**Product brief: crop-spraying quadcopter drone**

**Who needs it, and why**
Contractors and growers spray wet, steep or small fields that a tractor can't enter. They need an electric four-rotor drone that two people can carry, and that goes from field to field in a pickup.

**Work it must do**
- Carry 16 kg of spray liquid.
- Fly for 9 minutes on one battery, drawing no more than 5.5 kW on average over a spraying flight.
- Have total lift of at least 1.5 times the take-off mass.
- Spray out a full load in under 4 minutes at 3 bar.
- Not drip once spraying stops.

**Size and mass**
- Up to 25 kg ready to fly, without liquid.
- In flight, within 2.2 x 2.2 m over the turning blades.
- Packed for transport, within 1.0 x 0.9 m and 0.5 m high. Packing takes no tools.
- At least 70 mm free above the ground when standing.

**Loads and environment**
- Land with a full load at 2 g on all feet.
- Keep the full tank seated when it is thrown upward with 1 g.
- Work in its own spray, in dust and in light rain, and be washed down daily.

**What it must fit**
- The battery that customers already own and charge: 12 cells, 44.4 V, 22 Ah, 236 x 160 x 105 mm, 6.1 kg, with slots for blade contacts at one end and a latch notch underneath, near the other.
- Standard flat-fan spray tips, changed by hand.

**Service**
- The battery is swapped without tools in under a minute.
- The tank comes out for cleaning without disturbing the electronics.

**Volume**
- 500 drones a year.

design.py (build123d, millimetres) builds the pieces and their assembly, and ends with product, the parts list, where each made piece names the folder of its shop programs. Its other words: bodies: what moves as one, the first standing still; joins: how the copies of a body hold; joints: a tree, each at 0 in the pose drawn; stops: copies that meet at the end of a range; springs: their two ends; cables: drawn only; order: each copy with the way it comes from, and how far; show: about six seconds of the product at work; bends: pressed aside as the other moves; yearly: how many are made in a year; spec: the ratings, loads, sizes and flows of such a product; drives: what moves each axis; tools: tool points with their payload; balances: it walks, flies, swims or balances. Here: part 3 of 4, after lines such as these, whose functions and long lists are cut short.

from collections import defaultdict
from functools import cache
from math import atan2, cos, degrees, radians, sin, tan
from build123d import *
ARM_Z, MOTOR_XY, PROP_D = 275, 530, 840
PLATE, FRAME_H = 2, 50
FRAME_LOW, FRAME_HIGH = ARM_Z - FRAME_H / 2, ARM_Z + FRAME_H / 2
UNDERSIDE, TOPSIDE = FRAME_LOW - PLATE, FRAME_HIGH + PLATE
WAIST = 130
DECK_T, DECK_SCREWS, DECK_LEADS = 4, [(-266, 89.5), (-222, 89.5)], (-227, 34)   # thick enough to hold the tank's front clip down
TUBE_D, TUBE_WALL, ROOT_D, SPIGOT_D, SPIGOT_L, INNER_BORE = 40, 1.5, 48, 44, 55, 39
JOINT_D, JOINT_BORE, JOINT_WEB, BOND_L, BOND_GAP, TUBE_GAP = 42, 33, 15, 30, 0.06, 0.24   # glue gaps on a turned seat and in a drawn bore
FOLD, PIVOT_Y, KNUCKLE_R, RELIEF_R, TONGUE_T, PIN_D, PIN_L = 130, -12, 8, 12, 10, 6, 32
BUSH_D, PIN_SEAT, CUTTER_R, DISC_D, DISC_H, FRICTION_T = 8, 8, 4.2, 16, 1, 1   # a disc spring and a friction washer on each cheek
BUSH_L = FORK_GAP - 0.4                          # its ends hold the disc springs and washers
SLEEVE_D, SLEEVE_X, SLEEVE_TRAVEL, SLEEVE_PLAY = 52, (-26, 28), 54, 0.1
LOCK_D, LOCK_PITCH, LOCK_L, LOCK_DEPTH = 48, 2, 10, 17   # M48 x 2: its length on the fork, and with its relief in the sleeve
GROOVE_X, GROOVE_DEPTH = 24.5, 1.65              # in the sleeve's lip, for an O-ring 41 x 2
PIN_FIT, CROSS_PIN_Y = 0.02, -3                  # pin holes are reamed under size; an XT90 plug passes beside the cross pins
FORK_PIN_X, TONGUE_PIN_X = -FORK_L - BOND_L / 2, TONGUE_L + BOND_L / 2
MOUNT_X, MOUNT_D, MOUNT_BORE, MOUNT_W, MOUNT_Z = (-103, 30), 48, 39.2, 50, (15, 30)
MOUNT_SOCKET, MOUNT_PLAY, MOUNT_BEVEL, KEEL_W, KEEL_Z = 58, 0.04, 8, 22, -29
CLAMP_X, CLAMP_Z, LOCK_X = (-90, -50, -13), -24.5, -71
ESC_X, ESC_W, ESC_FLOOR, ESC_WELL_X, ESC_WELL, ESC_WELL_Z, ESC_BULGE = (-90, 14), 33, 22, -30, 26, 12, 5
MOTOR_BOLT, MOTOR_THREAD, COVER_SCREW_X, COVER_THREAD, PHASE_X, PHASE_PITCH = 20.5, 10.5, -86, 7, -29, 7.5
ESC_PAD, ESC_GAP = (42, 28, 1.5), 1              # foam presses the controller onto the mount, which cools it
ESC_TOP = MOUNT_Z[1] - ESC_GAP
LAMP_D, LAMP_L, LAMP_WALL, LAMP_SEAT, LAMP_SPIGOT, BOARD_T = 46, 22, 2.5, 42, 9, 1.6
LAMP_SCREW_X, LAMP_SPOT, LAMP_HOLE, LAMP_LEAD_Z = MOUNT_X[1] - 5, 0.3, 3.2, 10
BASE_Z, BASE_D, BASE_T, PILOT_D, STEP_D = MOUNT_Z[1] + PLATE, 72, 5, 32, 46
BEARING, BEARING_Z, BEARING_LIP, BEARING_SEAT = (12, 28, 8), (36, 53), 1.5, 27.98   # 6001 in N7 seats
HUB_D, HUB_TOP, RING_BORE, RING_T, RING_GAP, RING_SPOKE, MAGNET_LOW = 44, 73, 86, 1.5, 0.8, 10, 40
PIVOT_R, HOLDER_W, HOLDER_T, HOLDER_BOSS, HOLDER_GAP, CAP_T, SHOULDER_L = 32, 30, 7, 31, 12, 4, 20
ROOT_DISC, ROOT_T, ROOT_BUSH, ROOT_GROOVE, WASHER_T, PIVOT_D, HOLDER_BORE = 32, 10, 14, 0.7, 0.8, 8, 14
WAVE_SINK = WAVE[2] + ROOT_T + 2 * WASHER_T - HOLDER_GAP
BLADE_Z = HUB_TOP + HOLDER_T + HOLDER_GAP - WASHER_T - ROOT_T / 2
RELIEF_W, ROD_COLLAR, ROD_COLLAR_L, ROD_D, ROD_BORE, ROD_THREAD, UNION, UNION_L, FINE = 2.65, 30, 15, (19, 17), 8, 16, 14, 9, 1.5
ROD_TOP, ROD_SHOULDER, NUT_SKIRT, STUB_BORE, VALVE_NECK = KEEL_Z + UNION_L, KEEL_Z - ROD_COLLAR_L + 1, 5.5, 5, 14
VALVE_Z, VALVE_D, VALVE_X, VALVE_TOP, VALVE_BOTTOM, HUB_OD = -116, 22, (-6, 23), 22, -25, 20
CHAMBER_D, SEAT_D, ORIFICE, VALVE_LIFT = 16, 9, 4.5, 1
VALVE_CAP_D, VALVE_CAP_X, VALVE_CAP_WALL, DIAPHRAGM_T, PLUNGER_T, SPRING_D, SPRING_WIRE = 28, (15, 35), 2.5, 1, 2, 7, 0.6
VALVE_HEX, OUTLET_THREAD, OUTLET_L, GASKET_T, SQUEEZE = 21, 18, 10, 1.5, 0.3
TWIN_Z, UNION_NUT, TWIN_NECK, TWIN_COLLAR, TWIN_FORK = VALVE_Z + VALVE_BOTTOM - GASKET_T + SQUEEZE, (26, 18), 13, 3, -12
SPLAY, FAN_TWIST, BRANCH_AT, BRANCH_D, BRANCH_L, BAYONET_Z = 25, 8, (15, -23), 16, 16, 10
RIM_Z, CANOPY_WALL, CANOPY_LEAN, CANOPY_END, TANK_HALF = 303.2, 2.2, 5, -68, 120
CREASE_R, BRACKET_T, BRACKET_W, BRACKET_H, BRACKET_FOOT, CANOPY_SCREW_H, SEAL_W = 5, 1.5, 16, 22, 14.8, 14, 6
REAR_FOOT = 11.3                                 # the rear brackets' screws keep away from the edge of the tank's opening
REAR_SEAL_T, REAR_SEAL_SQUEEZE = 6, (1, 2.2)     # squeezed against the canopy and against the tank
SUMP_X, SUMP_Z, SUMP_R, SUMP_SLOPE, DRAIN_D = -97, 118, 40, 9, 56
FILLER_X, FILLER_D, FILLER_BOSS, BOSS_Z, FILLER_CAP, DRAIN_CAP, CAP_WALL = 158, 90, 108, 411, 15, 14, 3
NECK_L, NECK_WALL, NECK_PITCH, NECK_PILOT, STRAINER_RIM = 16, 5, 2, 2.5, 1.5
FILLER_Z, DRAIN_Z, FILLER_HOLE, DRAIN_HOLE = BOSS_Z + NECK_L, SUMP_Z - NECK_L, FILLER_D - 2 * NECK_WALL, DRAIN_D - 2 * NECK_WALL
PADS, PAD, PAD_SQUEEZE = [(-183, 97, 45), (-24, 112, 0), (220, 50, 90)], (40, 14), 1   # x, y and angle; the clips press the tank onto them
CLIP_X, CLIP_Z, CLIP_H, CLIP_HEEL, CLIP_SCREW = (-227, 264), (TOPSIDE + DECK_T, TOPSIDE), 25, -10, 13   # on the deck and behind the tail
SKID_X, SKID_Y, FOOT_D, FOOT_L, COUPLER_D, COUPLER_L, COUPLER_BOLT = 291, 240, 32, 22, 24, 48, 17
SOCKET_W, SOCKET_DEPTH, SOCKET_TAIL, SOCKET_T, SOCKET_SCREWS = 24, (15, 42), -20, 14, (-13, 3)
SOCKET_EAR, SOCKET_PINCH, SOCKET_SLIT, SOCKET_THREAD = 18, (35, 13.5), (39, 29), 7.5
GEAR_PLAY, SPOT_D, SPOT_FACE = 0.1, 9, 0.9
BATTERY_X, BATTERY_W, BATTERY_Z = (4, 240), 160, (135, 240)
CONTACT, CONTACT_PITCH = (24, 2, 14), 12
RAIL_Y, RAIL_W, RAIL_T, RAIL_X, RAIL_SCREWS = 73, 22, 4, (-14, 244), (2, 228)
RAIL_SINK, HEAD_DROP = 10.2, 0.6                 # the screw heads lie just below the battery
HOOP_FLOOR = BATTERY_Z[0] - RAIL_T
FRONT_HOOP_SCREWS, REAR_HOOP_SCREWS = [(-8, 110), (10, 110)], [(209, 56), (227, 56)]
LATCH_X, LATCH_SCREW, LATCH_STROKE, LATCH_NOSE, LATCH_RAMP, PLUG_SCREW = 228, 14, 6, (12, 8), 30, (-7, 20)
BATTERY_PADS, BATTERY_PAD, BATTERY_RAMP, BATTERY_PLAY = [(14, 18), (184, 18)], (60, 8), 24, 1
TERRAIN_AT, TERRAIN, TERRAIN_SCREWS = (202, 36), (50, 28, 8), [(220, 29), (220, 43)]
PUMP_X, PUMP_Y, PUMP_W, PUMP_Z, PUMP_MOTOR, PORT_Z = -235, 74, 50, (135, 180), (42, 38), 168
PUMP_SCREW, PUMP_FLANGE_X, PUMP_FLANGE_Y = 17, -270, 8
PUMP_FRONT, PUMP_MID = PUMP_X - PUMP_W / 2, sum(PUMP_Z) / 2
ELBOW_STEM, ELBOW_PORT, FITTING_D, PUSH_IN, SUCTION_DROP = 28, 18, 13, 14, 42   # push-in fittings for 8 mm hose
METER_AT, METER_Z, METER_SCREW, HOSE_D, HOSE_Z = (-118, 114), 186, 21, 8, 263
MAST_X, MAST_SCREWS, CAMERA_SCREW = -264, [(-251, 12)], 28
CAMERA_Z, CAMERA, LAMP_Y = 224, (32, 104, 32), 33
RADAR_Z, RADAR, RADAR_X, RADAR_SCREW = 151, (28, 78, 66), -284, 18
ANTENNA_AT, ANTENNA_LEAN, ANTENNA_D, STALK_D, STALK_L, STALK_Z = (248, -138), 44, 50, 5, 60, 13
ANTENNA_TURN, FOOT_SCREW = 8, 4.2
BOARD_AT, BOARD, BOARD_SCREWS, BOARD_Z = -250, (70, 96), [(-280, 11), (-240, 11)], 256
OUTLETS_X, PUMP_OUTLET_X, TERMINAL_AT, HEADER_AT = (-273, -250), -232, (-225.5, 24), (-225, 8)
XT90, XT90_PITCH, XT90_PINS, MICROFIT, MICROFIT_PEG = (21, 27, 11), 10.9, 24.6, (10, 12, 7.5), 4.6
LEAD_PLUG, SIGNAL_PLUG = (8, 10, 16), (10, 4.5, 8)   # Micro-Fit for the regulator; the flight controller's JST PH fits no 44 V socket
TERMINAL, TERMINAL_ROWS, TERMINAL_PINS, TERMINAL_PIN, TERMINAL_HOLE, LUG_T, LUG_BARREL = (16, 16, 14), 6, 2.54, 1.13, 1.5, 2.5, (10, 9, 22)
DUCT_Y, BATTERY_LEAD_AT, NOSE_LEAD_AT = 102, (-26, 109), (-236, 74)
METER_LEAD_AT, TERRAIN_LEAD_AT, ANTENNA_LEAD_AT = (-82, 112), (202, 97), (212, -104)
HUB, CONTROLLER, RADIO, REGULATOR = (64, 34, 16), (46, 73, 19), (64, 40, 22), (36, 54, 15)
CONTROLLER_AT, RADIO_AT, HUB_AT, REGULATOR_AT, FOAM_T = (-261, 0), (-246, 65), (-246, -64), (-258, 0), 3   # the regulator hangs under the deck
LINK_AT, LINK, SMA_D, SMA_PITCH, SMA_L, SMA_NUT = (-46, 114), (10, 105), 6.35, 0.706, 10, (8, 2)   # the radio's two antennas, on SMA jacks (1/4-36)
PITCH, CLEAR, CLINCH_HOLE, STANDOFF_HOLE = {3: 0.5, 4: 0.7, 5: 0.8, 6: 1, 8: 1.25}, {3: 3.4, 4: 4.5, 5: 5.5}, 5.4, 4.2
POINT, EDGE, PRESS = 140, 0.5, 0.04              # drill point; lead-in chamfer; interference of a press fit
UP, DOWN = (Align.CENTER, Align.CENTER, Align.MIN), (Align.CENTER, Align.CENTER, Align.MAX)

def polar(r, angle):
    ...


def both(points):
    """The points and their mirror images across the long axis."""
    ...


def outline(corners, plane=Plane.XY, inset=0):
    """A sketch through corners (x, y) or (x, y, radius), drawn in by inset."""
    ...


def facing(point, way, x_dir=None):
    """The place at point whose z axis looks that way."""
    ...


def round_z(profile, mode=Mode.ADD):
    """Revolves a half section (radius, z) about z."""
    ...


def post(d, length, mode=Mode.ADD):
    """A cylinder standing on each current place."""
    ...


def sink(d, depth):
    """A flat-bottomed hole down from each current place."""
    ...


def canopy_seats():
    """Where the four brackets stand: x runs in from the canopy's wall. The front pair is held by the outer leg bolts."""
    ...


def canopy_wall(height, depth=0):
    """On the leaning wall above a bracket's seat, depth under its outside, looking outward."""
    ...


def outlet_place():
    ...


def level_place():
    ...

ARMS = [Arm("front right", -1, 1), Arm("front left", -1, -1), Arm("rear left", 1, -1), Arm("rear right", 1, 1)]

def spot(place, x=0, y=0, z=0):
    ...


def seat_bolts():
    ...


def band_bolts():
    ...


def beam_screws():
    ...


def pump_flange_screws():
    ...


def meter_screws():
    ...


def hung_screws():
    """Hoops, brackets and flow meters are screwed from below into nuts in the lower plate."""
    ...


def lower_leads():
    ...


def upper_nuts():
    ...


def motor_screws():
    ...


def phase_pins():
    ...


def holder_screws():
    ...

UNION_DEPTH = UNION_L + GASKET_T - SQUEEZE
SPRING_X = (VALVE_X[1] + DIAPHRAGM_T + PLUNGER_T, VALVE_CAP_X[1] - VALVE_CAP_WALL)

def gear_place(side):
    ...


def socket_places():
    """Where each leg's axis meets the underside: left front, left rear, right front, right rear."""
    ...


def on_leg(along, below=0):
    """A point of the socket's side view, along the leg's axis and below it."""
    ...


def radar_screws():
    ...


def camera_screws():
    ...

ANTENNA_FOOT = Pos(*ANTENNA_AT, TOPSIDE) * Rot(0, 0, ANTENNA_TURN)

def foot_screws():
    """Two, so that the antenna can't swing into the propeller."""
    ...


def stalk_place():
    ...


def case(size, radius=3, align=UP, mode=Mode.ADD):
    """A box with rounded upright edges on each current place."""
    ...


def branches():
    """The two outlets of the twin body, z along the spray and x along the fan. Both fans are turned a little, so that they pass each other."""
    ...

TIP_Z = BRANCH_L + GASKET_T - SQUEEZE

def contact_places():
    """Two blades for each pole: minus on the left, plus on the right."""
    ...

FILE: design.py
def make_battery():
    (front, back), (low, high) = BATTERY_X, BATTERY_Z
    with BuildPart() as battery:
        with Locations(((front + back) / 2, 0, low)):
            Box(back - front, BATTERY_W, high - low, align=UP)
        fillet(battery.edges().filter_by(Axis.X), 6)
        chamfer(battery.faces().sort_by(Axis.X)[0].edges(), 3)
        with Locations(*[((front + back) / 2, s * BATTERY_W / 2, low + 12) for s in (-1, 1)]):
            Box(back - front, 4, 5, mode=Mode.SUBTRACT)                      # seam of the case
        with Locations((back, 0, (low + high) / 2)):                         # recessed grip
            Box(40, 100, 30, mode=Mode.SUBTRACT)
        with Locations((back - 3, 0, (low + high) / 2 + 9)):
            Box(6, 100, 12)
        with Locations(*contact_places()):
            Box(CONTACT[0] + 2, CONTACT[1], CONTACT[2] + 1, mode=Mode.SUBTRACT)
        with Locations((LATCH_X, 0, low)):
            Box(LATCH_NOSE[0] + 0.8, LATCH_NOSE[1] + 1, LATCH_STROKE, align=UP, mode=Mode.SUBTRACT)
    return battery.part


def make_battery_socket():
    front = BATTERY_LEAD_AT[0] - 2
    with BuildPart() as socket:
        with Locations(((front + BATTERY_X[0]) / 2, 0, HOOP_FLOOR)):
            case((BATTERY_X[0] - front, 60, 36))
        with Locations(*contact_places()):
            Box(*CONTACT, mode=Mode.SUBTRACT)
        with Locations(*[(x, y, HOOP_FLOOR) for x, y in both([PLUG_SCREW])]):
            post(4, 8, Mode.SUBTRACT)
    return socket.part


def make_latch_body():
    """Spring latch with a flange; top face on z = 0. A rectangular pocket keeps the bolt from turning."""
    with BuildPart() as body:
        case((18, 2 * LATCH_SCREW + 12, 6), 5, DOWN)
        Cylinder(9, 16, align=DOWN)
        Hole(3.03)
        Box(LATCH_NOSE[0] + 0.1, LATCH_NOSE[1] + 0.1, LATCH_STROKE + 5, align=DOWN, mode=Mode.SUBTRACT)
        with GridLocations(0, 2 * LATCH_SCREW, 1, 2):
            Hole(2)
    return body.part


def make_latch_pin():
    """The battery pushes the bolt down by its ramp, which faces the tail; the knob frees it."""
    top, end = PLATE + RAIL_T + LATCH_STROKE - 1, LATCH_NOSE[0] / 2
    ramp = LATCH_STROKE / tan(radians(LATCH_RAMP))
    with BuildPart() as pin:
        round_z([(0, -5), (3, -5), (3, -16), (6, -16), (6, -21), (10, -23), (10, -27), (0, -27)])
        extrude(outline([(-end, -5), (end, -5), (end, top - LATCH_STROKE), (end - ramp, top), (-end, top)], Plane.XZ), LATCH_NOSE[1] / 2, both=True)
    return pin.part


def make_camera():
    """Camera between two lamps; back on x = 0."""
    deep, wide, high = CAMERA
    with BuildPart() as camera:
        with BuildSketch(Plane.YZ):
            RectangleRounded(wide, high, 10)
        extrude(amount=-deep)
        with Locations(facing((-deep, 0, 0), (-1, 0, 0))):
            post(16, 2)
            with Locations((0, 0, 2)):
                sink(9, 1.5)
        with Locations(*[facing((-deep, s * LAMP_Y, 0), (-1, 0, 0)) for s in (-1, 1)]):
            sink(20, 2)
        with Locations(*[facing((0, s * CAMERA_SCREW, 0), (1, 0, 0)) for s in (-1, 1)]):
            sink(3, 7)
    return camera.part


def make_lamp_lens():
    with BuildPart() as lens:
        round_z([(0, 0), (10, 0), (10, 2), (6, 3.5), (0, 4)])
    return lens.part


def make_front_radar():
    deep, wide, high = RADAR
    with BuildPart() as radar:
        with BuildSketch(Plane.YZ.offset(-deep / 2)):
            RectangleRounded(wide, high, 5)
        extrude(amount=deep)
        chamfer(radar.faces().sort_by(Axis.X)[0].edges(), 3)
        with Locations(*[facing((0, s * wide / 2, k * RADAR_SCREW), (0, s, 0)) for s in (-1, 1) for k in (-1, 1)]):
            sink(3, 7)
    return radar.part


def make_terrain_radar():
    with BuildPart() as radar:
        case(TERRAIN, 4, DOWN)
        with Locations(*[(x - TERRAIN_AT[0], y - TERRAIN_AT[1]) for x, y in TERRAIN_SCREWS]):
            sink(3, 7)
    return radar.part


def make_antenna():
    """Flat receiver with a slanted socket for the stalk, whose tip is the origin."""
    with BuildPart() as antenna:
        with Locations((12, 0, 4)):
            post(ANTENNA_D, 9)
        fillet(antenna.edges().filter_by(GeomType.CIRCLE), 3.5)
        with Locations(Rot(0, ANTENNA_LEAN, 0) * Pos(0, 0, -14)):
            post(9, 25)
            post(STALK_D + 0.1, 14, Mode.SUBTRACT)
    return antenna.part


def make_module(size, ports=(), fan=0):
    """An avionics box standing on z = 0, with sockets (x, y) sunk in its top and perhaps a fan."""
    with BuildPart() as module:
        case(size)
        for x, y in ports:
            with Locations((x, y, size[2])):
                Box(5, 5, 1.6, mode=Mode.SUBTRACT)
        if fan:
            with Locations((0, 0, size[2])):
                sink(fan, 4)
                Cylinder(fan / 5, 4, align=DOWN)
    return module.part


def make_antenna_jack():
    """SMA bulkhead jack: its flange lies on the plate, on z = 0, and its coax leaves sideways."""
    with BuildPart() as jack:
        with BuildSketch():
            RegularPolygon(SMA_NUT[0] / 2 + 0.5, 6, major_radius=False)
        extrude(amount=7)
        Cylinder(SMA_D / 2, SMA_L, align=DOWN)
    return jack.part


def make_jack_nut():
    with BuildPart() as nut:
        with BuildSketch():
            RegularPolygon(SMA_NUT[0] / 2, 6, major_radius=False)
            Circle(SMA_D / 2, mode=Mode.SUBTRACT)
        extrude(amount=SMA_NUT[1])
    return nut.part


def make_link_antenna():
    """A whip that hangs from its jack, whose tip is z = 0."""
    (d, length), r = LINK, SMA_D / 2
    with BuildPart() as whip:
        round_z([(0, 0), (r, 0), (r, 5), (d / 2, 5), (d / 2, -20), (d / 2 - 1.5, 5 - length, 3), (0, 5 - length)])
    return whip.part


def make_pad(size):
    with BuildPart() as pad:
        case(size)
    return pad.part


def make_socket(size):
    """A right-angle socket on the board: mouth on y = 0, looking to +y, keyed by one bevelled corner."""
    wide, deep, high = size
    with BuildPart() as socket:
        Box(wide, deep, high, align=(Align.CENTER, Align.MAX, Align.MIN))
        extrude(plug_section(size), 7, mode=Mode.SUBTRACT)
    return socket.part


def plug_section(size, tight=0):
    wide, _, high = size
    return outline([(1 - wide / 2, 1), (wide / 2 - 1, 1), (wide / 2 - 1, high - 3), (wide / 2 - 3, high - 1), (1 - wide / 2, high - 1)], Plane.XZ, -tight)


def make_plug(size):
    wide, deep, high = size
    with BuildPart() as plug:
        Box(wide, deep / 2, high, align=(Align.CENTER, Align.MIN, Align.MIN))
        extrude(plug_section(size, PRESS / 2), 7)
    return plug.part


def make_signal_plug():
    with BuildPart() as plug:
        case(SIGNAL_PLUG, EDGE)
    return plug.part


def make_terminal():
    """Thirty-six square press-fit pins, whose corners cut into the plating of their holes."""
    with BuildPart() as terminal:
        Box(*TERMINAL, align=UP)
        with Locations((0, 0, TERMINAL[2])):
            sink(8, TERMINAL[2] - 1)
        with GridLocations(TERMINAL_PINS, TERMINAL_PINS, TERMINAL_ROWS, TERMINAL_ROWS):
            Box(TERMINAL_PIN, TERMINAL_PIN, 3, align=DOWN)
    return terminal.part


def make_cable_lug():
    """Palm on z = 0, barrel toward +y."""
    d, start, end = LUG_BARREL
    with BuildPart() as lug:
        with Locations((0, 1, 0)):
            case((15, 17, LUG_T), 3)
        with Locations(facing((0, start, d / 2), (0, 1, 0))):
            post(d, end - start)
        Hole(4.2)
    return lug.part


def make_terminal_boot():
    """Rubber hood over a terminal, its lug and screw; it stands on the board."""
    (wide, _, high), (d, start, end), wall = TERMINAL, LUG_BARREL, 1.5
    with BuildPart() as boot:
        with Locations((0, 1, 0)):
            case((wide + 2 * wall, wide + 2 * wall + 2, high + d + wall), 2)
        with Locations(facing((0, start, high + d / 2), (0, 1, 0))):
            post(d + 2 * wall - 0.4, end - start)
            post(d - 0.8, end - start, Mode.SUBTRACT)
        Box(wide - 0.2, wide - 0.2, high, align=UP, mode=Mode.SUBTRACT)
        with Locations((0, 1, high)):
            Box(wide - 0.2, wide + 2, d, align=UP, mode=Mode.SUBTRACT)
    return boot.part


# ---- Where each copy stands, what joins it, and the order of assembly

# Every screw without a lock nut is set with thread-locking compound, which no join names
# "glue" under the avionics and the pads is double-sided tape, and behind a lamp board a dab of silicone that peels off

PLACES, BODIES, JOINS = defaultdict(list), defaultdict(list, frame=[]), []
FLIP, ALONG_X = Rot(180, 0, 0), Rot(0, 90, 0)
ABOVE, BELOW = (0, 0, 1), (0, 0, -1)


def copy(piece, place=Location(), body="frame", **joins):
    """Places one more copy, and names what it is joined to: glue="Fork-1"."""
    PLACES[piece].append(place)
    name = f"{piece}-{len(PLACES[piece])}"
    BODIES[body].append(name)
    for how, others in joins.items():
        JOINS.extend([name, other, how] for other in ([others] if isinstance(others, str) else others))
    return name


def toward(place, x=0, y=0, z=0):
    """A direction of that place, in the product's frame."""
    return tuple(round(v, 6) for v in spot(place, x, y, z) - spot(place))


def put(copies, way=None, travel=40, **more):
    return {"put": [copies] if isinstance(copies, str) else list(copies), **({"from": way, "travel": travel} if way else {}), **more}


def aside(name, steps, way, travel):
    """Builds a group beside the product, then brings it in."""
    return [{"group": name, "steps": steps}, put("@" + name, way, travel)]


def fasten(piece, places, body="frame", travel=30, **joins):
    """Screws, nuts and pins, each brought in along its own z; those that come the same way share a step."""
    ways = defaultdict(list)
    for place in places:
        ways[toward(place, z=1)].append(copy(piece, place, body, **joins))
    return [put(names, way, travel) for way, names in ways.items()]


def on(z, points, turn=Location()):
    return [Pos(x, y, z) * turn for x, y in points]


def clinch(sheet, places):
    return fasten("Clinch nut M4", places, travel=4, press=sheet)


def hang(points, travel=20):
    """Screws up through a bracket's flange into the lower plate."""
    return fasten("Button screw M4x8", on(UNDERSIDE - PLATE, points, FLIP), travel=travel)


def grommets(piece, z, points):
    # Each is folded by hand, pushed in and let spring open
    return put([copy(piece, place) for place in on(z, points)], in_place="opened")

def build_gear(side):
    gear, steps = gear_place(side), []
    steps.append(put(copy("Skid rail", gear)))
    for fore, socket_at in zip((-1, 1), socket_places()[side + 1:]):
        at = gear * Pos(fore * SKID_X, 0, 0)
        coupler = copy("Skid coupler", at)
        tube = copy("Front leg" if fore < 0 else "Rear leg", gear)
        seats = [at * Pos(s * COUPLER_BOLT, 0, 0) * Rot(90 + 90 * side, 0, 0) for s in (-1, 1)]
        pinch = on_leg(*SOCKET_PINCH)
        steps += [put(coupler, (fore, 0, 0), 30), put(copy("Foot", at, press=coupler), (fore, 0, 0)), put(tube, (fore, 0, 0), 30),
                  *fasten("Button screw M4x30", [s * Pos(0, 0, COUPLER_D / 2 - SPOT_FACE) for s in seats], travel=35),
                  *fasten("Lock nut M4", [s * FLIP * Pos(0, 0, COUPLER_D / 2 - SPOT_FACE) for s in seats], travel=10),
                  put(copy("Leg socket", socket_at, clamp=tube), toward(socket_at, -on_leg(1)[0], 0, -on_leg(1)[1]), 35),
                  *fasten("Cap screw M4x25", [socket_at * facing((pinch[0], SOCKET_W / 2, pinch[1]), (0, 1, 0))])]
    bolts = [place * Pos(x, 0, TOPSIDE - UNDERSIDE + BRACKET_T * (fore < 0 < x))
             for fore, place in zip((-1, 1), socket_places()[side + 1:]) for x in SOCKET_SCREWS]
    return aside("left gear" if side < 0 else "right gear", steps, BELOW, 40) + fasten("Cap screw M4x60", bolts, travel=65)


def build_cradle():
    front, rear, floor = copy("Front hoop"), copy("Rear hoop"), HOOP_FLOOR - PLATE
    rails = [both([(x, RAIL_Y)]) for x in RAIL_SCREWS]
    latch = Pos(LATCH_X, 0, floor)
    steps = [put(front), *clinch(front, on(floor, rails[0], FLIP)),
             put([copy("Battery rail", Pos(sum(RAIL_X) / 2, s * RAIL_Y, HOOP_FLOOR) * Rot(0, 0, 90 - 90 * s)) for s in (-1, 1)], ABOVE, 10),
             *aside("rear hoop", [put(rear), *clinch(rear, on(floor, rails[1], FLIP))], (1, 0, 0), 60),
             *fasten("Countersunk screw M4x8", on(BATTERY_Z[0] - HEAD_DROP, rails[0] + rails[1])),
             put([copy("Battery socket"), *[copy("Contact blade", p) for p in contact_places()]], ABOVE), *fasten("Button screw M4x8", on(floor, both([PLUG_SCREW]), FLIP)),
             put([copy("Latch body", latch), copy("Latch pin", latch, "latch pin")], BELOW, 20),
             *fasten("Button screw M4x8", on(HOOP_FLOOR, both([(LATCH_X, LATCH_SCREW)]))),
             put(copy("Terrain radar", Pos(*TERRAIN_AT, floor)), BELOW, 20), *fasten("Button screw M3x8", on(HOOP_FLOOR, TERRAIN_SCREWS))]
    return aside("cradle", steps, BELOW, 60) + hang(both(FRONT_HOOP_SCREWS), 130) + hang(both(REAR_HOOP_SCREWS))


def build_pumps():
    suction = copy("Suction tee", Pos(PUMP_X, 0, PORT_Z) * Rot(0, 0, 90))
    steps, brackets = [put(suction)], [copy("Pump bracket", Pos(0, side * PUMP_Y, 0)) for side in (-1, 1)]
    for side, name in ((-1, "left pump"), (1, "right pump")):
        at, out = Pos(PUMP_X, side * PUMP_Y, 0) * Rot(0, 0, 90 - 90 * side), (0, side, 0)
        pump = copy("Pump", at, press=suction)
        elbow = facing((PUMP_X, side * (PUMP_Y + PUMP_W / 2 + ELBOW_STEM - PUSH_IN), PORT_Z), out, (-1, 0, 0))
        steps += [put([pump, copy("Pump rotor", at, name)], out, 20), put(copy("Hose elbow", elbow, press=pump), out, 20)]
    screws = [facing((PUMP_FRONT - PLATE, y, PUMP_MID), (-1, 0, 0)) for _, y in both([(0, PUMP_Y - PUMP_SCREW), (0, PUMP_Y + PUMP_SCREW)])]
    return [put(brackets, BELOW, 20), *hang(pump_flange_screws()), *aside("pumps", steps, BELOW, 100), *fasten("Button screw M4x8", screws)]


def build_meters():
    meters = [copy("Flow meter", place) for place in on(UNDERSIDE, both([METER_AT]))]
    return [put(meters, BELOW), *fasten("Button screw M4x10", on(UNDERSIDE - 6, meter_screws(), FLIP), travel=20),
            put([copy("Side tee", place, press=meter) for place, meter in zip(on(HOSE_Z, both([METER_AT])), meters)], ABOVE)]


def build_sensors():
    bracket, camera = copy("Sensor bracket"), copy("Camera", Pos(MAST_X, 0, CAMERA_Z))
    lenses = [copy("Lamp lens", facing((MAST_X - CAMERA[0] + 2, s * LAMP_Y, CAMERA_Z), (-1, 0, 0))) for s in (-1, 1)]
    steps = [put(bracket), put([camera, *lenses], (-1, 0, 0)),
             put(copy("Front radar", Pos(RADAR_X, 0, RADAR_Z)), (-1, 0, 0)), *fasten("Button screw M3x8", camera_screws() + radar_screws())]
    return aside("sensors", steps, BELOW, 140) + hang(both(MAST_SCREWS))


BOARD_TOP = BOARD_Z + BOARD_T


def build_board():
    """The steps that fit the board, and those that plug it up through the hatch once the arms and pumps are on."""
    board = copy("Power board", Pos(BOARD_AT, 0, BOARD_Z))
    steps, plugs = [put(board)], []
    for side, header in ((-1, "Board lead plug"), (1, "Signal plug")):
        turn = Rot(0, 0, 90 - 90 * side)
        for kind, x, shift in (("Power", OUTLETS_X[0], 12), ("Power", OUTLETS_X[1], 0), ("Pump", PUMP_OUTLET_X, 0)):
            at = Pos(x, side * BOARD[1] / 2, BOARD_TOP) * turn
            socket = copy(kind + " socket", at, solder=board)
            steps.append(put(socket, ABOVE, 10))
            plugs.append(put(copy(kind + " plug", at, press=socket), path=[(0, side * 8, 0), (shift, 0, 30), (0, 0, 30)]))
        at = Pos(TERMINAL_AT[0], side * TERMINAL_AT[1], BOARD_TOP) * turn
        terminal = copy("Battery terminal", at, press=board)
        steps += [put(terminal, ABOVE, 10),
                  put(copy(header, Pos(HEADER_AT[0], side * HEADER_AT[1], BOARD_TOP), solder=board), ABOVE, 10)]
        plugs += [put(copy("Cable lug", at * Pos(0, 0, TERMINAL[2])), ABOVE, 40), *fasten("Button screw M8x12", [at * Pos(0, 0, TERMINAL[2] + LUG_T)], travel=45),
                  put(copy("Terminal boot", at, press=terminal), in_place="opened")]
    return aside("board", steps, ABOVE, 30) + fasten("Button screw M3x6", on(BOARD_TOP, both(BOARD_SCREWS))), plugs


def build_motor(arm, outer, rotor, controller):
    at, (bore, d, wide) = arm.motor, BEARING
    arm.base, bell = copy("Motor base", at, outer), copy("Motor bell", at, rotor)
    shaft = copy("Motor shaft", at, rotor, press=bell)
    arm.stator, arm.magnets = copy("Stator", at, outer, glue=arm.base, press=controller), copy("Magnet ring", at, rotor, glue=bell)
    bearings = [[copy("Bearing outer ring", at * Pos(0, 0, z), outer, press=arm.base), copy("Bearing inner ring", at * Pos(0, 0, z), rotor)] for z in BEARING_Z]
    return [put(arm.base), put(bearings[0], BELOW, 20), put(copy("Bearing spacer", at * Pos(0, 0, BEARING_Z[0] + wide), rotor), ABOVE, 25),
            put(bearings[1], ABOVE, 20), put(copy("Bell ring", at * Pos(0, 0, BASE_Z + BASE_T), outer), ABOVE, 30), put(arm.stator, ABOVE, 45),
            put([copy("Phase sleeve", at * p, outer, press=arm.stator) for p in on(ESC_TOP, phase_pins())], BELOW, 25),
            put(copy("Rotor spacer", at * Pos(0, 0, BEARING_Z[1] + wide), rotor), ABOVE, 10),
            *aside(arm.name + " bell", [put(bell), put(shaft, ABOVE, 45), put(arm.magnets, BELOW, 30)], ABOVE, 45),
            put(copy("Shaft washer", at * Pos(0, 0, BEARING_Z[0]) * FLIP, rotor), BELOW, 10),
            *fasten("Button screw M5x10", [at * Pos(0, 0, BEARING_Z[0] - 1.2) * FLIP], rotor)]


def build_lance(arm, outer):
    at, out = arm.motor * Pos(0, 0, VALVE_Z), toward(arm.motor, 1)
    twin = Pos(spot(arm.motor, z=TWIN_Z)) * Rot(0, 0, 90)      # the fans stand across the flight path
    valve, arm.valve_cap = copy("Valve body", at, outer), copy("Valve cap", at, outer)
    arm.diaphragm = copy("Diaphragm", at * Pos(VALVE_X[1], 0, 0) * ALONG_X, arm.name + " valve")
    arm.plunger = copy("Valve plunger", at * Pos(VALVE_X[1] + DIAPHRAGM_T, 0, 0) * ALONG_X, arm.name + " valve")
    arm.valve, arm.spring = valve, copy("Valve spring", at * Pos(SPRING_X[0], 0, 0) * ALONG_X, outer)
    steps = [put(valve), put(arm.diaphragm, out, 10), put(arm.plunger, out, 10), put(arm.spring, out, 10), put(arm.valve_cap, out, 20),
             put(copy("Union seal", at * Pos(0, 0, VALVE_TOP - UNION_DEPTH), outer), ABOVE, 15)]
    nozzles = [copy(piece, twin, outer) for piece in ("Twin body", "Union nut", "Tip seal")]
    nozzles += [copy(piece, twin * branch * Pos(0, 0, z), outer) for branch in branches() for piece, z in (("Tip seal", BRANCH_L), ("Spray tip", TIP_Z), ("Nozzle cap", 0))]
    return steps + [put(nozzles, BELOW, 15)]


def build_arm(arm, seat):
    outer, rotor, fold, motor, out = arm.name + " arm", arm.name + " rotor", arm.fold, arm.motor, toward(arm.fold, 1)
    inner = copy("Inner arm", fold, clamp=seat)
    arm.fork, arm.tongue = copy("Fork", fold, glue=inner), copy("Tongue", fold, outer)
    tube = copy("Front tube" if arm.fore < 0 else "Rear tube", fold, outer, glue=arm.tongue)
    arm.ring, arm.sleeve = copy("Sleeve ring", fold * Pos(GROOVE_X, 0, 0) * ALONG_X, arm.name + " sleeve"), copy("Lock sleeve", fold, arm.name + " sleeve")
    cheeks = [fold * Pos(0, PIVOT_Y, 0) * turn * Pos(0, 0, TONGUE_T / 2) for turn in (Location(), FLIP)]
    discs, arm.washers = ([copy(piece, cheek * Pos(0, 0, z), outer) for cheek in cheeks] for piece, z in (("Disc spring", 0), ("Friction washer", DISC_H)))
    bush = copy("Hinge bush", fold * Pos(0, PIVOT_Y, BUSH_L / 2) * FLIP, outer, press=arm.tongue)
    mount, rod = copy("Motor mount", motor, outer, clamp=tube), copy("Drop rod", motor, outer)
    lamp, controller = motor * Pos(MOUNT_X[1], 0, 0) * ALONG_X, copy("Speed controller", motor, outer)
    steps = [put(inner), put(arm.fork, out),
             *fasten("Cross pin", [fold * Pos(FORK_PIN_X, CROSS_PIN_Y, -TUBE_D / 2)], travel=45, press=arm.fork),
             *aside(arm.name + " tongue", [put(arm.tongue), put(bush, ABOVE, 30),
                                           *[put(ring, way, 20) for rings in (discs, arm.washers) for ring, way in zip(rings, (ABOVE, BELOW))]], out, 30),
             *fasten("Hinge pin", [fold * Pos(0, PIVOT_Y, -PIN_L / 2)], travel=40, press=arm.fork),
             *aside(arm.name + " sleeve", [put(arm.sleeve), put(arm.ring, in_place="opened")], out, 115), put(tube, out),
             *fasten("Cross pin", [fold * Pos(TONGUE_PIN_X, CROSS_PIN_Y, -TUBE_D / 2)], outer, 45, press=arm.tongue),
             put(mount, out, 65), *fasten("Button screw M4x6", [motor * facing((LOCK_X, MOUNT_D / 2 - EDGE, 0), (0, 1, 0))], outer),
             *fasten("Cap screw M4x20", [motor * facing((x, KEEL_W / 2, CLAMP_Z), (0, 1, 0)) for x in CLAMP_X], outer),
             *aside(arm.name + " rod", [put(rod), put(copy("Rod nut", motor, outer), ABOVE, 40)], BELOW, 30),
             put(copy("Rod elbow", motor * Pos(0, 0, ELBOW_Z), outer, press=rod), path=[(0, 0, PUSH_IN + 0.3), toward(motor, 55)]),
             put(controller, ABOVE, 30), put(copy("Pressure pad", motor * Pos(ESC_X[0] + ESC_PAD[0] / 2 + 4, 0, ESC_TOP), outer, glue=controller), ABOVE, 10),
             put(copy("Mount cover", motor * Pos(0, 0, MOUNT_Z[1]), outer), ABOVE, 10),
             *fasten("Button screw M3x8", [motor * p for p in on(BASE_Z, both([(COVER_SCREW_X, MOTOR_BOLT)]))], outer),
             *aside(arm.name + " motor", build_motor(arm, outer, rotor, controller), ABOVE, 20),
             *fasten("Cap screw M4x16", [motor * p for p in on(BASE_Z + BASE_T + RING_T, motor_screws())], outer, 55),
             put(copy("Lamp board", lamp * Pos(0, 0, -LAMP_SPIGOT - BOARD_T), outer, glue=mount), out, 20), put(copy("Lamp cap", lamp, outer), out, 20),
             *fasten("Button screw M3x5", [motor * facing((LAMP_SCREW_X, s * (MOUNT_D / 2 - LAMP_SPOT), 0), (0, s, 0)) for s in (-1, 1)], outer),
             *aside(arm.name + " lance", build_lance(arm, outer), BELOW, 15)]
    return aside(outer, steps, out, 70)


ELBOW_Z = ROD_TOP + ELBOW_PORT


def build_propeller(arm):
    rotor, at, top = arm.name + " rotor", arm.motor * Rot(0, 0, 90), HUB_TOP + HOLDER_T + HOLDER_GAP
    arm.pivots = [at * Rot(0, 0, a) * Pos(PIVOT_R, 0, 0) for a in (0, 180)]
    arm.holder = copy("Blade holder", at * Pos(0, 0, HUB_TOP), rotor)
    roots = [(p * Pos(0, 0, BLADE_Z), f"{arm.name} blade {k}") for k, p in enumerate(arm.pivots, 1)]
    arm.blades = [copy("Blade CCW" if arm.spin > 0 else "Blade CW", *root) for root in roots]
    bushes = [copy("Blade bush", *root, overmould=blade) for root, blade in zip(roots, arm.blades)]
    waves = [copy("Wave washer", p * Pos(0, 0, HUB_TOP + HOLDER_T - WAVE_SINK), rotor) for p in arm.pivots]      # below the blade: lift bears on the cap
    arm.washers_under, over = ([copy("Blade washer", p * Pos(0, 0, BLADE_Z + z), rotor) for p in arm.pivots] for z in (-ROOT_T / 2 - WASHER_T, ROOT_T / 2))
    return [put(arm.holder, ABOVE, 15), put(waves, ABOVE, 20), put(arm.washers_under, ABOVE, 20),
            *[step for blade, bush, (_, body) in zip(arm.blades, bushes, roots) for step in aside(body, [put(bush), put(blade, ABOVE, 15)], ABOVE, 30)],
            put(over, ABOVE, 10),
            put(copy("Blade cap", at * Pos(0, 0, top), rotor), ABOVE, 10),
            *fasten("Shoulder screw", [p * Pos(0, 0, top + CAP_T) for p in arm.pivots], rotor, 35),
            *fasten("Button screw M4x30", [at * p for p in on(top + CAP_T, holder_screws())], rotor, 35)]


FILLER_TOP, DRAIN_LOW = FILLER_Z + GASKET_T - SQUEEZE, DRAIN_Z - GASKET_T + SQUEEZE


def build_tank():
    """The tank is lowered in with all its fittings, and lifts out again once the canopy and its two clips are off."""
    pads = [copy("Tank pad", Pos(x, s * y, TOPSIDE) * Rot(0, 0, s * angle), glue="Upper plate-1") for x, y, angle in PADS for s in (-1, 1)]
    tank, drain, cap = copy("Tank", rests=pads), copy("Drain cap", Pos(SUMP_X, 0, DRAIN_LOW) * FLIP), copy("Filler cap", Pos(FILLER_X, 0, FILLER_TOP), "filler cap")
    drain_steps = [put(drain), put(copy("Drain seal", Pos(SUMP_X, 0, DRAIN_LOW)), ABOVE, 15), put(copy("Sump filter", Pos(SUMP_X, 0, DRAIN_LOW), rests=drain), ABOVE, 15)]
    cap_steps = [put(cap), put(copy("Filler seal", Pos(FILLER_X, 0, FILLER_TOP) * FLIP, "filler cap", press=cap), BELOW, 20),
                 put(copy("Vent valve", Pos(FILLER_X, 0, FILLER_TOP), "filler cap", press=cap), BELOW, 20)]
    steps = [put(tank), put(copy("Filler neck", Pos(FILLER_X, 0, FILLER_Z), weld=tank), ABOVE, 10),
             put(copy("Drain neck", Pos(SUMP_X, 0, DRAIN_Z) * FLIP, weld=tank), BELOW, 10)]
    for piece, place in (("Tank outlet", outlet_place()), ("Level sensor", level_place())):
        bush = copy("Tank bush", place, press=tank)
        steps += [put(bush, toward(place, z=1), 10), put(copy(piece, place, press=bush), toward(place, z=1), 22)]
    clips = [Pos(x, 0, z) * Rot(0, 0, 180 * (x < 0)) for x, z in zip(CLIP_X, CLIP_Z)]
    return [put(pads, ABOVE, 10), *aside("tank", steps + aside("drain", drain_steps, BELOW, 40), ABOVE, 225),
            put([copy("Tank clip", place) for place in clips], ABOVE, 30),
            *fasten("Button screw M4x10", [place * p for place in clips for p in on(PLATE, both([(0, CLIP_SCREW)]))]),
            put(copy("Fill strainer", Pos(FILLER_X, 0, FILLER_Z - STRAINER_RIM)), ABOVE, 70), *aside("filler", cap_steps, ABOVE, 25)]


DECK_TOP = TOPSIDE + DECK_T


def build_deck():
    """All sockets look upward, under the canopy."""
    deck = copy("Deck", Pos(0, 0, TOPSIDE))
    foam = copy("Controller foam", Pos(*CONTROLLER_AT, DECK_TOP), glue=deck)
    steps = [put(deck), *clinch(deck, on(TOPSIDE, both([(CLIP_X[0], CLIP_SCREW)]), FLIP)), grommets("Deck grommet", TOPSIDE, both([DECK_LEADS])),
             put(copy("Regulator", Pos(*REGULATOR_AT, TOPSIDE - REGULATOR[2]), glue=deck), BELOW, 10),
             put([foam, copy("Radio unit", Pos(*RADIO_AT, DECK_TOP), glue=deck), copy("Bus hub", Pos(*HUB_AT, DECK_TOP), glue=deck)], ABOVE, 10),
             put(copy("Flight controller", Pos(*CONTROLLER_AT, DECK_TOP + FOAM_T), glue=foam), ABOVE, 10)]
    return aside("deck", steps, ABOVE, 40) + fasten("Button screw M4x10", on(DECK_TOP, both(DECK_SCREWS)))


def build_link():
    """The radio's antennas hang under the frame, clear of its metal."""
    spots = both([LINK_AT])
    return [put([copy("Antenna jack", p) for p in on(FRAME_LOW, spots)], ABOVE, 15), *fasten("Jack nut", on(UNDERSIDE, spots, FLIP), travel=12),
            put([copy("Link antenna", p) for p in on(FRAME_LOW - SMA_L, spots)], BELOW, 10)]


def build_brackets():
    steps = []
    for k, seat in enumerate(canopy_seats(), 1):
        bracket = copy("Canopy bracket", seat)
        steps += aside(f"canopy bracket {k}", [put(bracket), *clinch(bracket, [seat * canopy_wall(CANOPY_SCREW_H, CANOPY_WALL + BRACKET_T) * FLIP])], ABOVE, 90)
    return steps + fasten("Button screw M4x8", [seat * Pos(REAR_FOOT, 0, BRACKET_T) for seat in canopy_seats()[2:]])


def build_canopy():
    canopy = copy("Canopy")
    seal = copy("Rear seal", facing((CANOPY_END - 2 - REAR_SEAL_T, 0, TOPSIDE), (1, 0, 0), (0, 1, 0)), glue=canopy)
    return [put(copy("Canopy seal", Pos(0, 0, TOPSIDE), glue="Upper plate-1"), ABOVE, 130), *aside("canopy", [put(canopy), put(seal, BELOW, 120)], ABOVE, 130),
            *fasten("Button screw M4x8", [seat * canopy_wall(CANOPY_SCREW_H, -0.09) for seat in canopy_seats()])]


STALK = ANTENNA_FOOT * stalk_place()


def build_antenna():
    foot = copy("Antenna foot", ANTENNA_FOOT)
    stalk = copy("Antenna stalk", STALK, glue=foot)
    return [put(foot, ABOVE, 10), *fasten("Button screw M3x8", [ANTENNA_FOOT * p for p in on(-PLATE, foot_screws(), FLIP)]),
            put(stalk, toward(STALK, z=1), 15),
            put(copy("Antenna", Pos(spot(STALK, z=STALK_L)) * Rot(0, 0, ANTENNA_TURN), glue=stalk), toward(STALK, z=1), 20)]


def build_all():
    lower, upper = copy("Lower plate", Pos(0, 0, UNDERSIDE)), copy("Upper plate", Pos(0, 0, FRAME_HIGH))
    seats = [copy("Arm seat", arm.seat) for arm in ARMS]
    beams = [copy("Side beam", Pos(0, side * WAIST, ARM_Z) * Rot(90 + 90 * side, 0, 0)) for side in (-1, 1)]
    pads = [copy("Battery pad", place, glue=lower) for place in on(UNDERSIDE, both(BATTERY_PADS), Rot(-90, 0, 0) * Pos(0, 0, -BATTERY_PAD[1] / 2))]
    trims = [put(copy(piece, Pos(0, 0, z), press=plate), in_place="opened") for piece, z, plate in (("Lower tank seal", UNDERSIDE, lower), ("Upper tank seal", FRAME_HIGH, upper))]
    board, plugs = build_board()
    order = [put(lower), put([copy("Board standoff", p, press=lower) for p in on(UNDERSIDE, both(BOARD_SCREWS))], BELOW, 12),
             grommets("Grommet", UNDERSIDE, lower_leads()), grommets("Plug grommet", UNDERSIDE, both([NOSE_LEAD_AT])), trims[0],
             *clinch(lower, on(FRAME_LOW, hung_screws())), put(pads, BELOW, 10),
             put(beams, ABOVE), *fasten("Button screw M4x8", on(UNDERSIDE, beam_screws(), FLIP)), *build_meters(), *build_link(), *board,
             put(seats, ABOVE, 60), put([copy(piece, Pos(0, 0, FRAME_LOW)) for piece in ("Nose band", "Tail band")], ABOVE, 60),
             put([copy("Leg post", place * Pos(0, 0, PLATE)) for place in socket_places()], ABOVE, 60),
             *aside("upper plate", [put(upper), *clinch(upper, on(FRAME_HIGH, upper_nuts(), FLIP)), grommets("Grommet", FRAME_HIGH, [ANTENNA_LEAD_AT]), trims[1]], ABOVE, 20),
             *fasten("Button screw M4x8", on(TOPSIDE, beam_screws()))]
    for arm, seat in zip(ARMS, seats):
        order += build_arm(arm, seat)
    bolts = seat_bolts() + band_bolts()
    order += [*fasten("Cap screw M4x60", on(TOPSIDE, bolts), travel=65), *fasten("Lock nut M4", on(UNDERSIDE, bolts, FLIP), travel=8),
              *build_brackets(), *build_gear(-1), *build_gear(1), *build_cradle(), *build_sensors(), *build_pumps(), *plugs,
              *build_deck(), *build_antenna(), *build_tank(), *build_canopy()]
    for arm in ARMS:
        order += build_propeller(arm)
    return order + [put(copy("Battery", body="battery"), (1, 0, 0), 260, aside={"Latch pin-1": (0, 0, -LATCH_STROKE)})]


ORDER = build_all()


# ---- Axes

UNLOCKED, BLADE_SWING = 360 * SLEEVE_TRAVEL / LOCK_PITCH, 102


def stowed(arm):
    """The sleeve run back and both blades laid along the arm."""
    return {arm.name + " lock": UNLOCKED, arm.name + " blade 1": 90, arm.name + " blade 2": -90}


def arm_joints(arm):
    name, outer, rotor = arm.name, arm.name + " arm", arm.name + " rotor"
    return [{"name": name + " fold", "type": "hinge", "on": "frame", "moves": outer, "at": tuple(spot(arm.fold, 0, PIVOT_Y)), "axis": BELOW,
             "range": [0, FOLD], "after": stowed(arm), "holds_by": [arm.washers[0], arm.fork]},      # 3 N m of friction keep it folded
            {"name": name + " lock", "type": "screw", "on": outer, "moves": name + " sleeve", "at": tuple(spot(arm.fold)), "axis": toward(arm.fold, 1),
             "pitch": LOCK_PITCH, "range": [0, UNLOCKED], "comes_out": True, "holds_by": [arm.ring, arm.tongue]},
            {"name": name + " valve", "type": "slide", "on": outer, "moves": name + " valve", "at": tuple(spot(arm.motor, VALVE_X[1], 0, VALVE_Z)),
             "axis": toward(arm.motor, 1), "range": [0, VALVE_LIFT], "holds_by": "load"},
            {"name": rotor, "type": "hinge", "on": outer, "moves": rotor, "at": tuple(spot(arm.motor, z=sum(BEARING_Z) / 2)), "axis": (0, 0, arm.spin)},
            *[{"name": f"{name} blade {k}", "type": "hinge", "on": rotor, "moves": f"{name} blade {k}", "at": tuple(spot(pivot, z=BLADE_Z)), "axis": ABOVE,
               "range": [-BLADE_SWING, BLADE_SWING], "holds_by": [washer, blade]} for k, (pivot, washer, blade) in enumerate(zip(arm.pivots, arm.washers_under, arm.blades), 1)]]


PUMPS = ("left pump", "right pump")
JOINTS = [*[joint for arm in ARMS for joint in arm_joints(arm)],
          *[{"name": name, "type": "hinge", "on": "frame", "moves": name, "at": (PUMP_X, side * PUMP_Y, PUMP_Z[1]), "axis": ABOVE} for side, name in zip((-1, 1), PUMPS)],
          {"name": "battery latch", "type": "slide", "on": "frame", "moves": "latch pin", "at": (LATCH_X, 0, HOOP_FLOOR - 10), "axis": BELOW,
           "range": [0, LATCH_STROKE], "holds_by": ["Latch body-1", "Latch pin-1"]},
          {"name": "battery", "type": "slide", "on": "frame", "moves": "battery", "at": (sum(BATTERY_X) / 2, 0, BATTERY_Z[0]), "axis": (1, 0, 0),
           "range": [0, 250], "after": {"battery latch": LATCH_STROKE}, "comes_out": True, "holds_by": ["Latch pin-1", "Battery-1"]},
          {"name": "filler cap", "type": "screw", "on": "frame", "moves": "filler cap", "at": (FILLER_X, 0, FILLER_Z), "axis": ABOVE, "pitch": NECK_PITCH,
           "range": [0, 360 * (FILLER_CAP + 3) / NECK_PITCH], "comes_out": True}]
STOPS = [{"joint": arm.name + " fold", "at": angle, "between": [arm.tongue, arm.fork]} for arm in ARMS for angle in (0, FOLD)]
STOPS += [{"joint": arm.name + " lock", "at": 0, "between": [arm.sleeve, arm.tongue]} for arm in ARMS]
STOPS += [{"joint": arm.name + " valve", "at": at, "between": pair} for arm in ARMS
          for at, pair in ((0, [arm.diaphragm, arm.valve]), (VALVE_LIFT, [arm.plunger, arm.valve_cap]))]
SPRINGS = [{"copy": arm.spring, "from": [arm.name + " valve", tuple(spot(arm.motor, SPRING_X[0], 0, VALVE_Z))],
            "to": [arm.name + " arm", tuple(spot(arm.motor, SPRING_X[1], 0, VALVE_Z))]} for arm in ARMS]

# Over 0.5 bar the liquid lifts each lance's diaphragm off its seat; with the pumps off the spring shuts it, so that nothing drips.
FLOWS = [{"of": "water", "bar": 3, "in": tuple(spot(arm.motor, z=KEEL_Z - ROD_COLLAR_L)), "out": tuple(spot(arm.motor, z=TWIN_Z - 6)),
          "open": {arm.name + " valve": VALVE_LIFT}, "shut": {arm.name + " valve": 0}} for arm in ARMS]

# Rotor motors: 120 rpm/V is 0.08 N m per ampere, so 57 A give 4.5 N m and 100 A give 8; direct drive, 4,200 rpm on a full battery.
# At 40 kg each rotor hovers at 3,000 rpm and 4 N m. At 3,950 rpm and 7 N m the four lift 69 kg: 33 V of back-EMF, 5.3 V in winding and controller
# and 5 V of battery sag are within the 44.4 V.
# The pumps give 5 L/min, and the eight tips pass 4.7 L/min at 3 bar. Each pair of 65 degree fans makes one of 115 degrees.
DRIVES = [*[{"joint": arm.name + " rotor", "by": [arm.stator, arm.magnets], "rated": 4.5, "peak": 8, "speed": 4200 * 6} for arm in ARMS],
          *[{"joint": name, "by": [f"Pump-{k}", f"Pump rotor-{k}"], "rated": 0.13, "peak": 0.2, "speed": 4500 * 6} for k, name in enumerate(PUMPS, 1)]]


#
# 44.4 V  battery, with its own fuse and protection -> socket -> two 16 mm2 leads -> power board: 130 A in hover, 345 A for seconds.
#         Pulling the battery cuts all drives.
#         power board -> XT90 and two 12 AWG leads -> each speed controller: 32 A in hover, limited to 85 A -> three 4.5 mm bullet pins, 100 A peak -> stator
#         power board -> 3 A fuse, Micro-Fit plug, four-core lead with the speed signal -> each pump: 1.4 A
#         power board -> 3 A fuse -> regulator: 1.5 A
# 12 V    regulator -> radio unit and bus hub, 5 A; hub -> camera with lamps, both radars, and through each arm's signal lead and
#         speed controller to its lamp board
# 5 V     regulator -> flight controller, 3 A; hub -> antenna, flow meters, level sensor
# Signals flight controller <-> hub (CAN: throttles, sensors), <-> radio unit (arming and the stop command; a coax to each antenna),
#         <-> power board (pack voltage, pump speeds). The motors have no brakes or encoders; the speed controllers stop them when the throttle signal is lost.
# Battery and arm leads are single cores; all the others are sheathed, with two to six cores that include their return.
# Over each fold the three leads run in a braided sleeve. Every lead rises through the deck in a loop, so that the deck lifts with its plugs in.

RED_LEAD, BLACK_LEAD, CLEAR_HOSE, POWER_D, BATTERY_D, SIGNAL_D, THIN_D = "red rubber", "black rubber", "clear", 4.5, 8, 3.5, 2.5
LANES = {"plus": (4.7, 7.5), "minus": (9.3, 7.5), "signal": (7, 3.9), "braid": (7, 6.5), "hose": (10, -5)}      # y and z in the fold's window
SLACK_R, SLACK = 14, [(-206, -82, 1), (76, 228, 2)]                # loose turns on each side of the fold: from, to, turns
BRAID_D, UNDER_DECK, LOOP_Z, BUNDLE_R = 11, TOPSIDE - 11, TOPSIDE + 36, 5.3
HUB_PORTS = [(7.5 * (k - 3.5), y) for y in (-8, 8) for k in range(8)]
CONTROLLER_PORTS, RADIO_PORTS = [(-8, y) for y in (-24, -8, 8, 24)], [(x, y) for x in (-24, 24) for y in (-8, 10)]


def cable(d, finish, *corners):
    """A lead through corners, points on the frame or (body, point), each rounded to a little over three diameters."""
    bodies, points = zip(*[(c[0], Vector(c[1])) if isinstance(c, tuple) and isinstance(c[0], str) else ("frame", Vector(c)) for c in corners])
    ways = [(b - a).normalized() for a, b in zip(points, points[1:])]
    through = [(bodies[0], points[0], ways[0])]
    for body, corner, before, after in zip(bodies[1:], points[1:], ways, ways[1:]):
        run = 3.1 * d * tan(radians(before.get_angle(after)) / 2)
        through += [(body, corner - before * run, before), (body, corner + after * run, after)] if run > 1 else [(body, corner, after)]
    through.append((bodies[-1], points[-1], ways[-1]))
    kept = [p for p, q in zip(through, through[1:]) if (p[1] - q[1]).length > 1] + through[-1:]
    return {"d": d, "finish": finish, "through": [[body, tuple(round(v, 2) for v in p), tuple(round(v, 4) for v in way)] for body, p, way in kept]}


def slack_turns(arm, lane, start, end, turns):
    """Loose turns round the tube's bore. Those in an arm give each lead twice the 50 mm that folding takes."""
    r, angle, steps = Vector(LANES[lane]).length, degrees(atan2(*LANES[lane][::-1])), 8 * turns
    coil = [polar(r + (SLACK_R - r) * min(1, k / 2, (steps - k) / 2), angle + 45 * k - 20 * sin(radians(360 * k / steps))) for k in range(steps + 1)]
    return [spot(arm.fold, start + (end - start) * k / steps, y, z) for k, (y, z) in enumerate(coil)]


def down_the_arm(arm, lane, y, end):
    """From where the lane leaves the seat at |y|, through the fold's window, to its end in the motor mount."""
    start, way, outer = spot(arm.root, 0, *LANES[lane]), Vector(toward(arm.root, 1)), arm.name + " arm"
    beyond = [spot(arm.fold, JOINT_WEB + 5, *LANES[lane]), *slack_turns(arm, lane, *SLACK[1]), spot(arm.motor, end[0] - 12, *end[1:]), spot(arm.motor, *end)]
    return [start + way * ((arm.side * y - start.Y) / way.Y), *slack_turns(arm, lane, *SLACK[0]), spot(arm.fold, -JOINT_WEB - 5, *LANES[lane]),
            *[(outer, point) for point in beyond]]


def port(at, height, socket):
    return at[0] + socket[0], at[1] + socket[1], DECK_TOP + height


def hub_port(k):
    return port(HUB_AT, HUB[2], HUB_PORTS[k])


def controller_port(k):
    return port(CONTROLLER_AT, FOAM_T + CONTROLLER[2], CONTROLLER_PORTS[k])


def radio_port(k):
    return port(RADIO_AT, RADIO[2], RADIO_PORTS[k])


def loop(a, b, high=0):
    """Up from a, across, and down to b."""
    return [a, (*a[:2], LOOP_Z + high), (*b[:2], LOOP_Z + high), b]


def through_deck(socket, side, slot, high=0):
    """From a socket over to one of ten places round the deck's grommet, and down through it."""
    x, y = polar(BUNDLE_R, 36 * slot)
    return loop(socket, (DECK_LEADS[0] + x, side * (DECK_LEADS[1] + y), UNDER_DECK), high)


def from_hub(side, k, lane):
    """From the hub's k-th socket for that side, through the deck and round the tank's corner."""
    return [*through_deck(hub_port(2 + k + 4 * (side + 1)), side, k - 1, 4 * (side + 1)), (-200, side * lane, UNDER_DECK - 2)]

def arm_cables(arm):
    s, outer, front, face = arm.side, arm.name + " arm", arm.fore < 0, ESC_WELL_X - ESC_WELL / 2 + 2
    leads, tail = [], BOARD[1] / 2 + XT90[1] / 2
    for lane, finish, pin, end in (("plus", RED_LEAD, s, (face, -5, 9)), ("minus", BLACK_LEAD, -s, (face, 6, 13))):
        x, y, z, low = OUTLETS_X[front] + pin * XT90_PITCH / 2, 84 if front else 78, ARM_Z + LANES[lane][1], BOARD_TOP + XT90[2] / 2
        way = [(x, s * tail, low), (x, s * y, low), (-200 if front else -190, s * y, z)] + [(-166, s * (DUCT_Y + 2), z)] * (not front)
        leads.append(cable(POWER_D, finish, *way, *down_the_arm(arm, lane, 112 if front else DUCT_Y + 2, end)))
    way = from_hub(s, 3 if front else 2, 82 if front else 76) + [(-166, s * (DUCT_Y + 2), ARM_Z + LANES["signal"][1])] * (not front)
    leads.append(cable(SIGNAL_D, BLACK_LEAD, *way, *down_the_arm(arm, "signal", 112 if front else DUCT_Y + 2, (face, 6, 7.5))))
    leads.append(cable(HOSE_D, CLEAR_HOSE, (METER_AT[0] + arm.fore * ELBOW_PORT, s * METER_AT[1], HOSE_Z),
                       *down_the_arm(arm, "hose", METER_AT[1], (-ELBOW_PORT, 0, ELBOW_Z))))
    leads.append(cable(BRAID_D, "black cloth", spot(arm.fold, -3 * JOINT_WEB, *LANES["braid"]), (outer, spot(arm.fold, 3 * JOINT_WEB, *LANES["braid"]))))
    lamp = [(x, 0, LAMP_LEAD_Z) for x in (face + ESC_WELL - 4, MOUNT_X[1] - LAMP_SPIGOT - BOARD_T)]
    return leads + [cable(THIN_D, BLACK_LEAD, *[(outer, spot(arm.motor, *p)) for p in lamp])]


def side_cables(s):
    """Battery lead, pump lead, pump hose, the leads of the flow meter and of the camera (left) or front radar (right), and the coax."""
    lug, high, plug = BOARD_TOP + TERMINAL[2] + LUG_BARREL[0] / 2, FRAME_HIGH - 9, BOARD_TOP + MICROFIT[2] / 2
    (bx, by), (mx, my), (nx, ny), (lx, ly) = BATTERY_LEAD_AT, METER_LEAD_AT, NOSE_LEAD_AT, LINK_AT
    sx, jack, elbow = nx - 4, FRAME_LOW + 4.5, PUMP_Y + PUMP_W / 2 + ELBOW_STEM - PUSH_IN
    sensor = [(sx, -44, CAMERA_Z + 4), (MAST_X, -44, CAMERA_Z + 4)] if s < 0 else [(sx - 10, 30, CAMERA_Z + 4), (sx - 10, 6, RADAR_Z), (RADAR_X + RADAR[0] / 2, 6, RADAR_Z)]
    return [cable(BATTERY_D, RED_LEAD if s > 0 else BLACK_LEAD, (bx + 3, s * 30, 152), (bx, s * by, 152), (bx, s * by, high),
                  (-166, s * DUCT_Y, high), (TERMINAL_AT[0], s * 60, lug), (TERMINAL_AT[0], s * (TERMINAL_AT[1] + LUG_BARREL[2]), lug)),
            cable(4, BLACK_LEAD, (PUMP_OUTLET_X, s * (BOARD[1] + MICROFIT[1]) / 2, plug), (PUMP_OUTLET_X, s * (ny + 2), plug),
                  (PUMP_OUTLET_X, s * (ny + 2), PUMP_Z[1] + PUMP_MOTOR[1])),
            cable(HOSE_D, CLEAR_HOSE, (PUMP_X + ELBOW_PORT, s * elbow, PORT_Z), (PUMP_X + 36, s * elbow, PORT_Z), (METER_AT[0] - 36, s * METER_AT[1], METER_Z),
                  (METER_AT[0] - ELBOW_PORT, s * METER_AT[1], METER_Z)),
            cable(THIN_D, BLACK_LEAD, *from_hub(s, 4, 86), (-166, s * 109, ARM_Z), (mx - 1.5, s * my, ARM_Z), (mx - 1.5, s * my, 218), (METER_AT[0] + 11, s * METER_AT[1], 218)),
            cable(3, BLACK_LEAD, *from_hub(s, 5, 0)[:-1], (sx, s * (ny - 2), UNDER_DECK), (sx, s * (ny - 2), CAMERA_Z + 4), *sensor),
            cable(THIN_D, BLACK_LEAD, *through_deck(radio_port(1 + (s + 1)), s, 8, 4), (-200, s * 70, UNDER_DECK - 6), (-166, s * (DUCT_Y + 2), jack + 2),
                  (lx - 22, s * (DUCT_Y + 2), jack), (lx - 14, s * ly, jack), (lx - 4.5, s * ly, jack))]


def single_cables():
    """Suction hoses, then level switch, terrain radar and satellite antenna, then the leads among board, regulator, controller, radio and hub."""
    outlet, inside, switch = outlet_place(), [spot(outlet_place(), z=z) for z in (-18, -46)], spot(level_place(), -11, 0, 4)
    (tx, ty), (ax, ay), (mx, my), tip = TERRAIN_LEAD_AT, ANTENNA_LEAD_AT, METER_LEAD_AT, spot(STALK, z=STALK_L)
    header, back, gap = BOARD_TOP + LEAD_PLUG[2], REGULATOR_AT[0] + REGULATOR[0] / 2, TOPSIDE + 3
    duct = lambda s: [(-166, s * 109, ARM_Z + 6), (90, s * 109, ARM_Z + 6), (135, s * 102, ARM_Z + 12), (155, s * 84, ARM_Z + 12), (178, s * 84, ARM_Z + 12)]
    return [cable(HOSE_D, CLEAR_HOSE, (PUMP_X, 0, PORT_Z - SUCTION_DROP), (PUMP_X, 0, 88), spot(outlet, z=38), spot(outlet, z=11)),
            cable(HOSE_D, CLEAR_HOSE, *inside, (SUMP_X, 0, inside[1].Z), (SUMP_X, 0, DRAIN_LOW + 28)),
            cable(THIN_D, BLACK_LEAD, *from_hub(1, 0, 73), (-166, 109, ARM_Z + 3), (mx + 1.5, my, ARM_Z + 3), (mx + 1.5, my, switch.Z), switch),
            cable(THIN_D, BLACK_LEAD, *from_hub(1, 1, 70), *duct(1), (tx, ty, ARM_Z + 12), (tx, ty, HOOP_FLOOR - 6), (tx, TERRAIN_AT[1] + TERRAIN[1] / 2, HOOP_FLOOR - 6)),
            cable(THIN_D, BLACK_LEAD, *from_hub(-1, 1, 70), *duct(-1), (ax - 2, ay + 1.5, ARM_Z + 12), (ax - 2, ay + 1.5, gap), (ax + 26, ay - 22, gap),
                  spot(STALK, 0, 5.5, 16), spot(STALK, 0, 5.5, STALK_L - 22), spot(STALK, 0, 6.5, STALK_L - 16), tip + Vector(3.5, 6.5, 4)),
            cable(THIN_D, BLACK_LEAD, *through_deck(controller_port(2), 1, 7, 2), (*HEADER_AT, UNDER_DECK), (*HEADER_AT, BOARD_TOP + SIGNAL_PLUG[2])),
            cable(3, RED_LEAD, (HEADER_AT[0], -HEADER_AT[1], header), (HEADER_AT[0], -HEADER_AT[1], UNDER_DECK), (back, -HEADER_AT[1], UNDER_DECK)),
            cable(THIN_D, RED_LEAD, *through_deck(hub_port(2), -1, 6), (back, -20, UNDER_DECK)),
            cable(THIN_D, RED_LEAD, *through_deck(controller_port(1), -1, 7, 2), (back, -15, UNDER_DECK)),
            cable(THIN_D, RED_LEAD, *through_deck(radio_port(2), 1, 6), (back, 20, UNDER_DECK)),
            cable(THIN_D, BLACK_LEAD, *loop(controller_port(0), hub_port(8))), cable(THIN_D, BLACK_LEAD, *loop(controller_port(3), radio_port(0)))]


CABLES = [*[c for arm in ARMS for c in arm_cables(arm)], *side_cables(-1), *side_cables(1), *single_cables()]


# ---- Pieces

BLACK, GREY, ORANGE, RED = "#303032 anodised aluminium", "#38383a plastic", "#f05a28 plastic", "#e8101c plastic"
ALU, STRONG, SHEET, NYLON, POM = "aluminium 6061-T6", "aluminium 7075-T6", "aluminium 5052-H32", "PA6-GF30", "acetal (POM)"


def thread(male, d, pitch, start, end):
    return {"male": male, "d": d, "pitch": pitch, "from": tuple(start), "to": tuple(end)}


def tapped_in(d, places, depth):
    return [thread(False, d, PITCH[d], spot(p), spot(p, z=-depth)) for p in places]


def made(name, material, finish, *threads):
    return {name: {"folder": name.lower().replace(" ", "_"), "material": material, "finish": finish, **({"threads": list(threads)} if threads else {})}}


def unit(name, what, finish, grams, threads=(), **more):
    return {name: {"bought": what, "finish": finish, "grams": grams, **({"threads": list(threads)} if threads else {}), **more}}


def standard(name, what, finish="stainless steel"):
    return {name: {"bought": what, "finish": finish}}


BUTTON_SCREWS, CAP_SCREWS = [(3, 5), (3, 6), (3, 8), (4, 6), (4, 8), (4, 10), (4, 30), (5, 10), (8, 12)], [(4, 16), (4, 20), (4, 25), (4, 60)]
PUMP, LATCH = "brushless motor 48 V 60 W with driver and diaphragm pump head, 2.5 L/min, limited to 3 bar", "spring latch with flange, pull knob and a bevelled bolt 12 x 8"
MOTOR, CAMERA_UNIT = "frameless outrunner motor 9616, 36N42P, 120 rpm/V, 48 V 1700 W, 3600 W for 10 s", "flight camera with two LED lamps, 12 V 8 W, IP67"
SOCKET_UNIT = "anti-spark blade socket, two poles, floating, 60 V 200 A, 400 A for 10 s"
NOZZLES = "twin nozzle body with union nut M18 x 1.5, seals, quarter-turn caps and flat-fan tips 65-015"
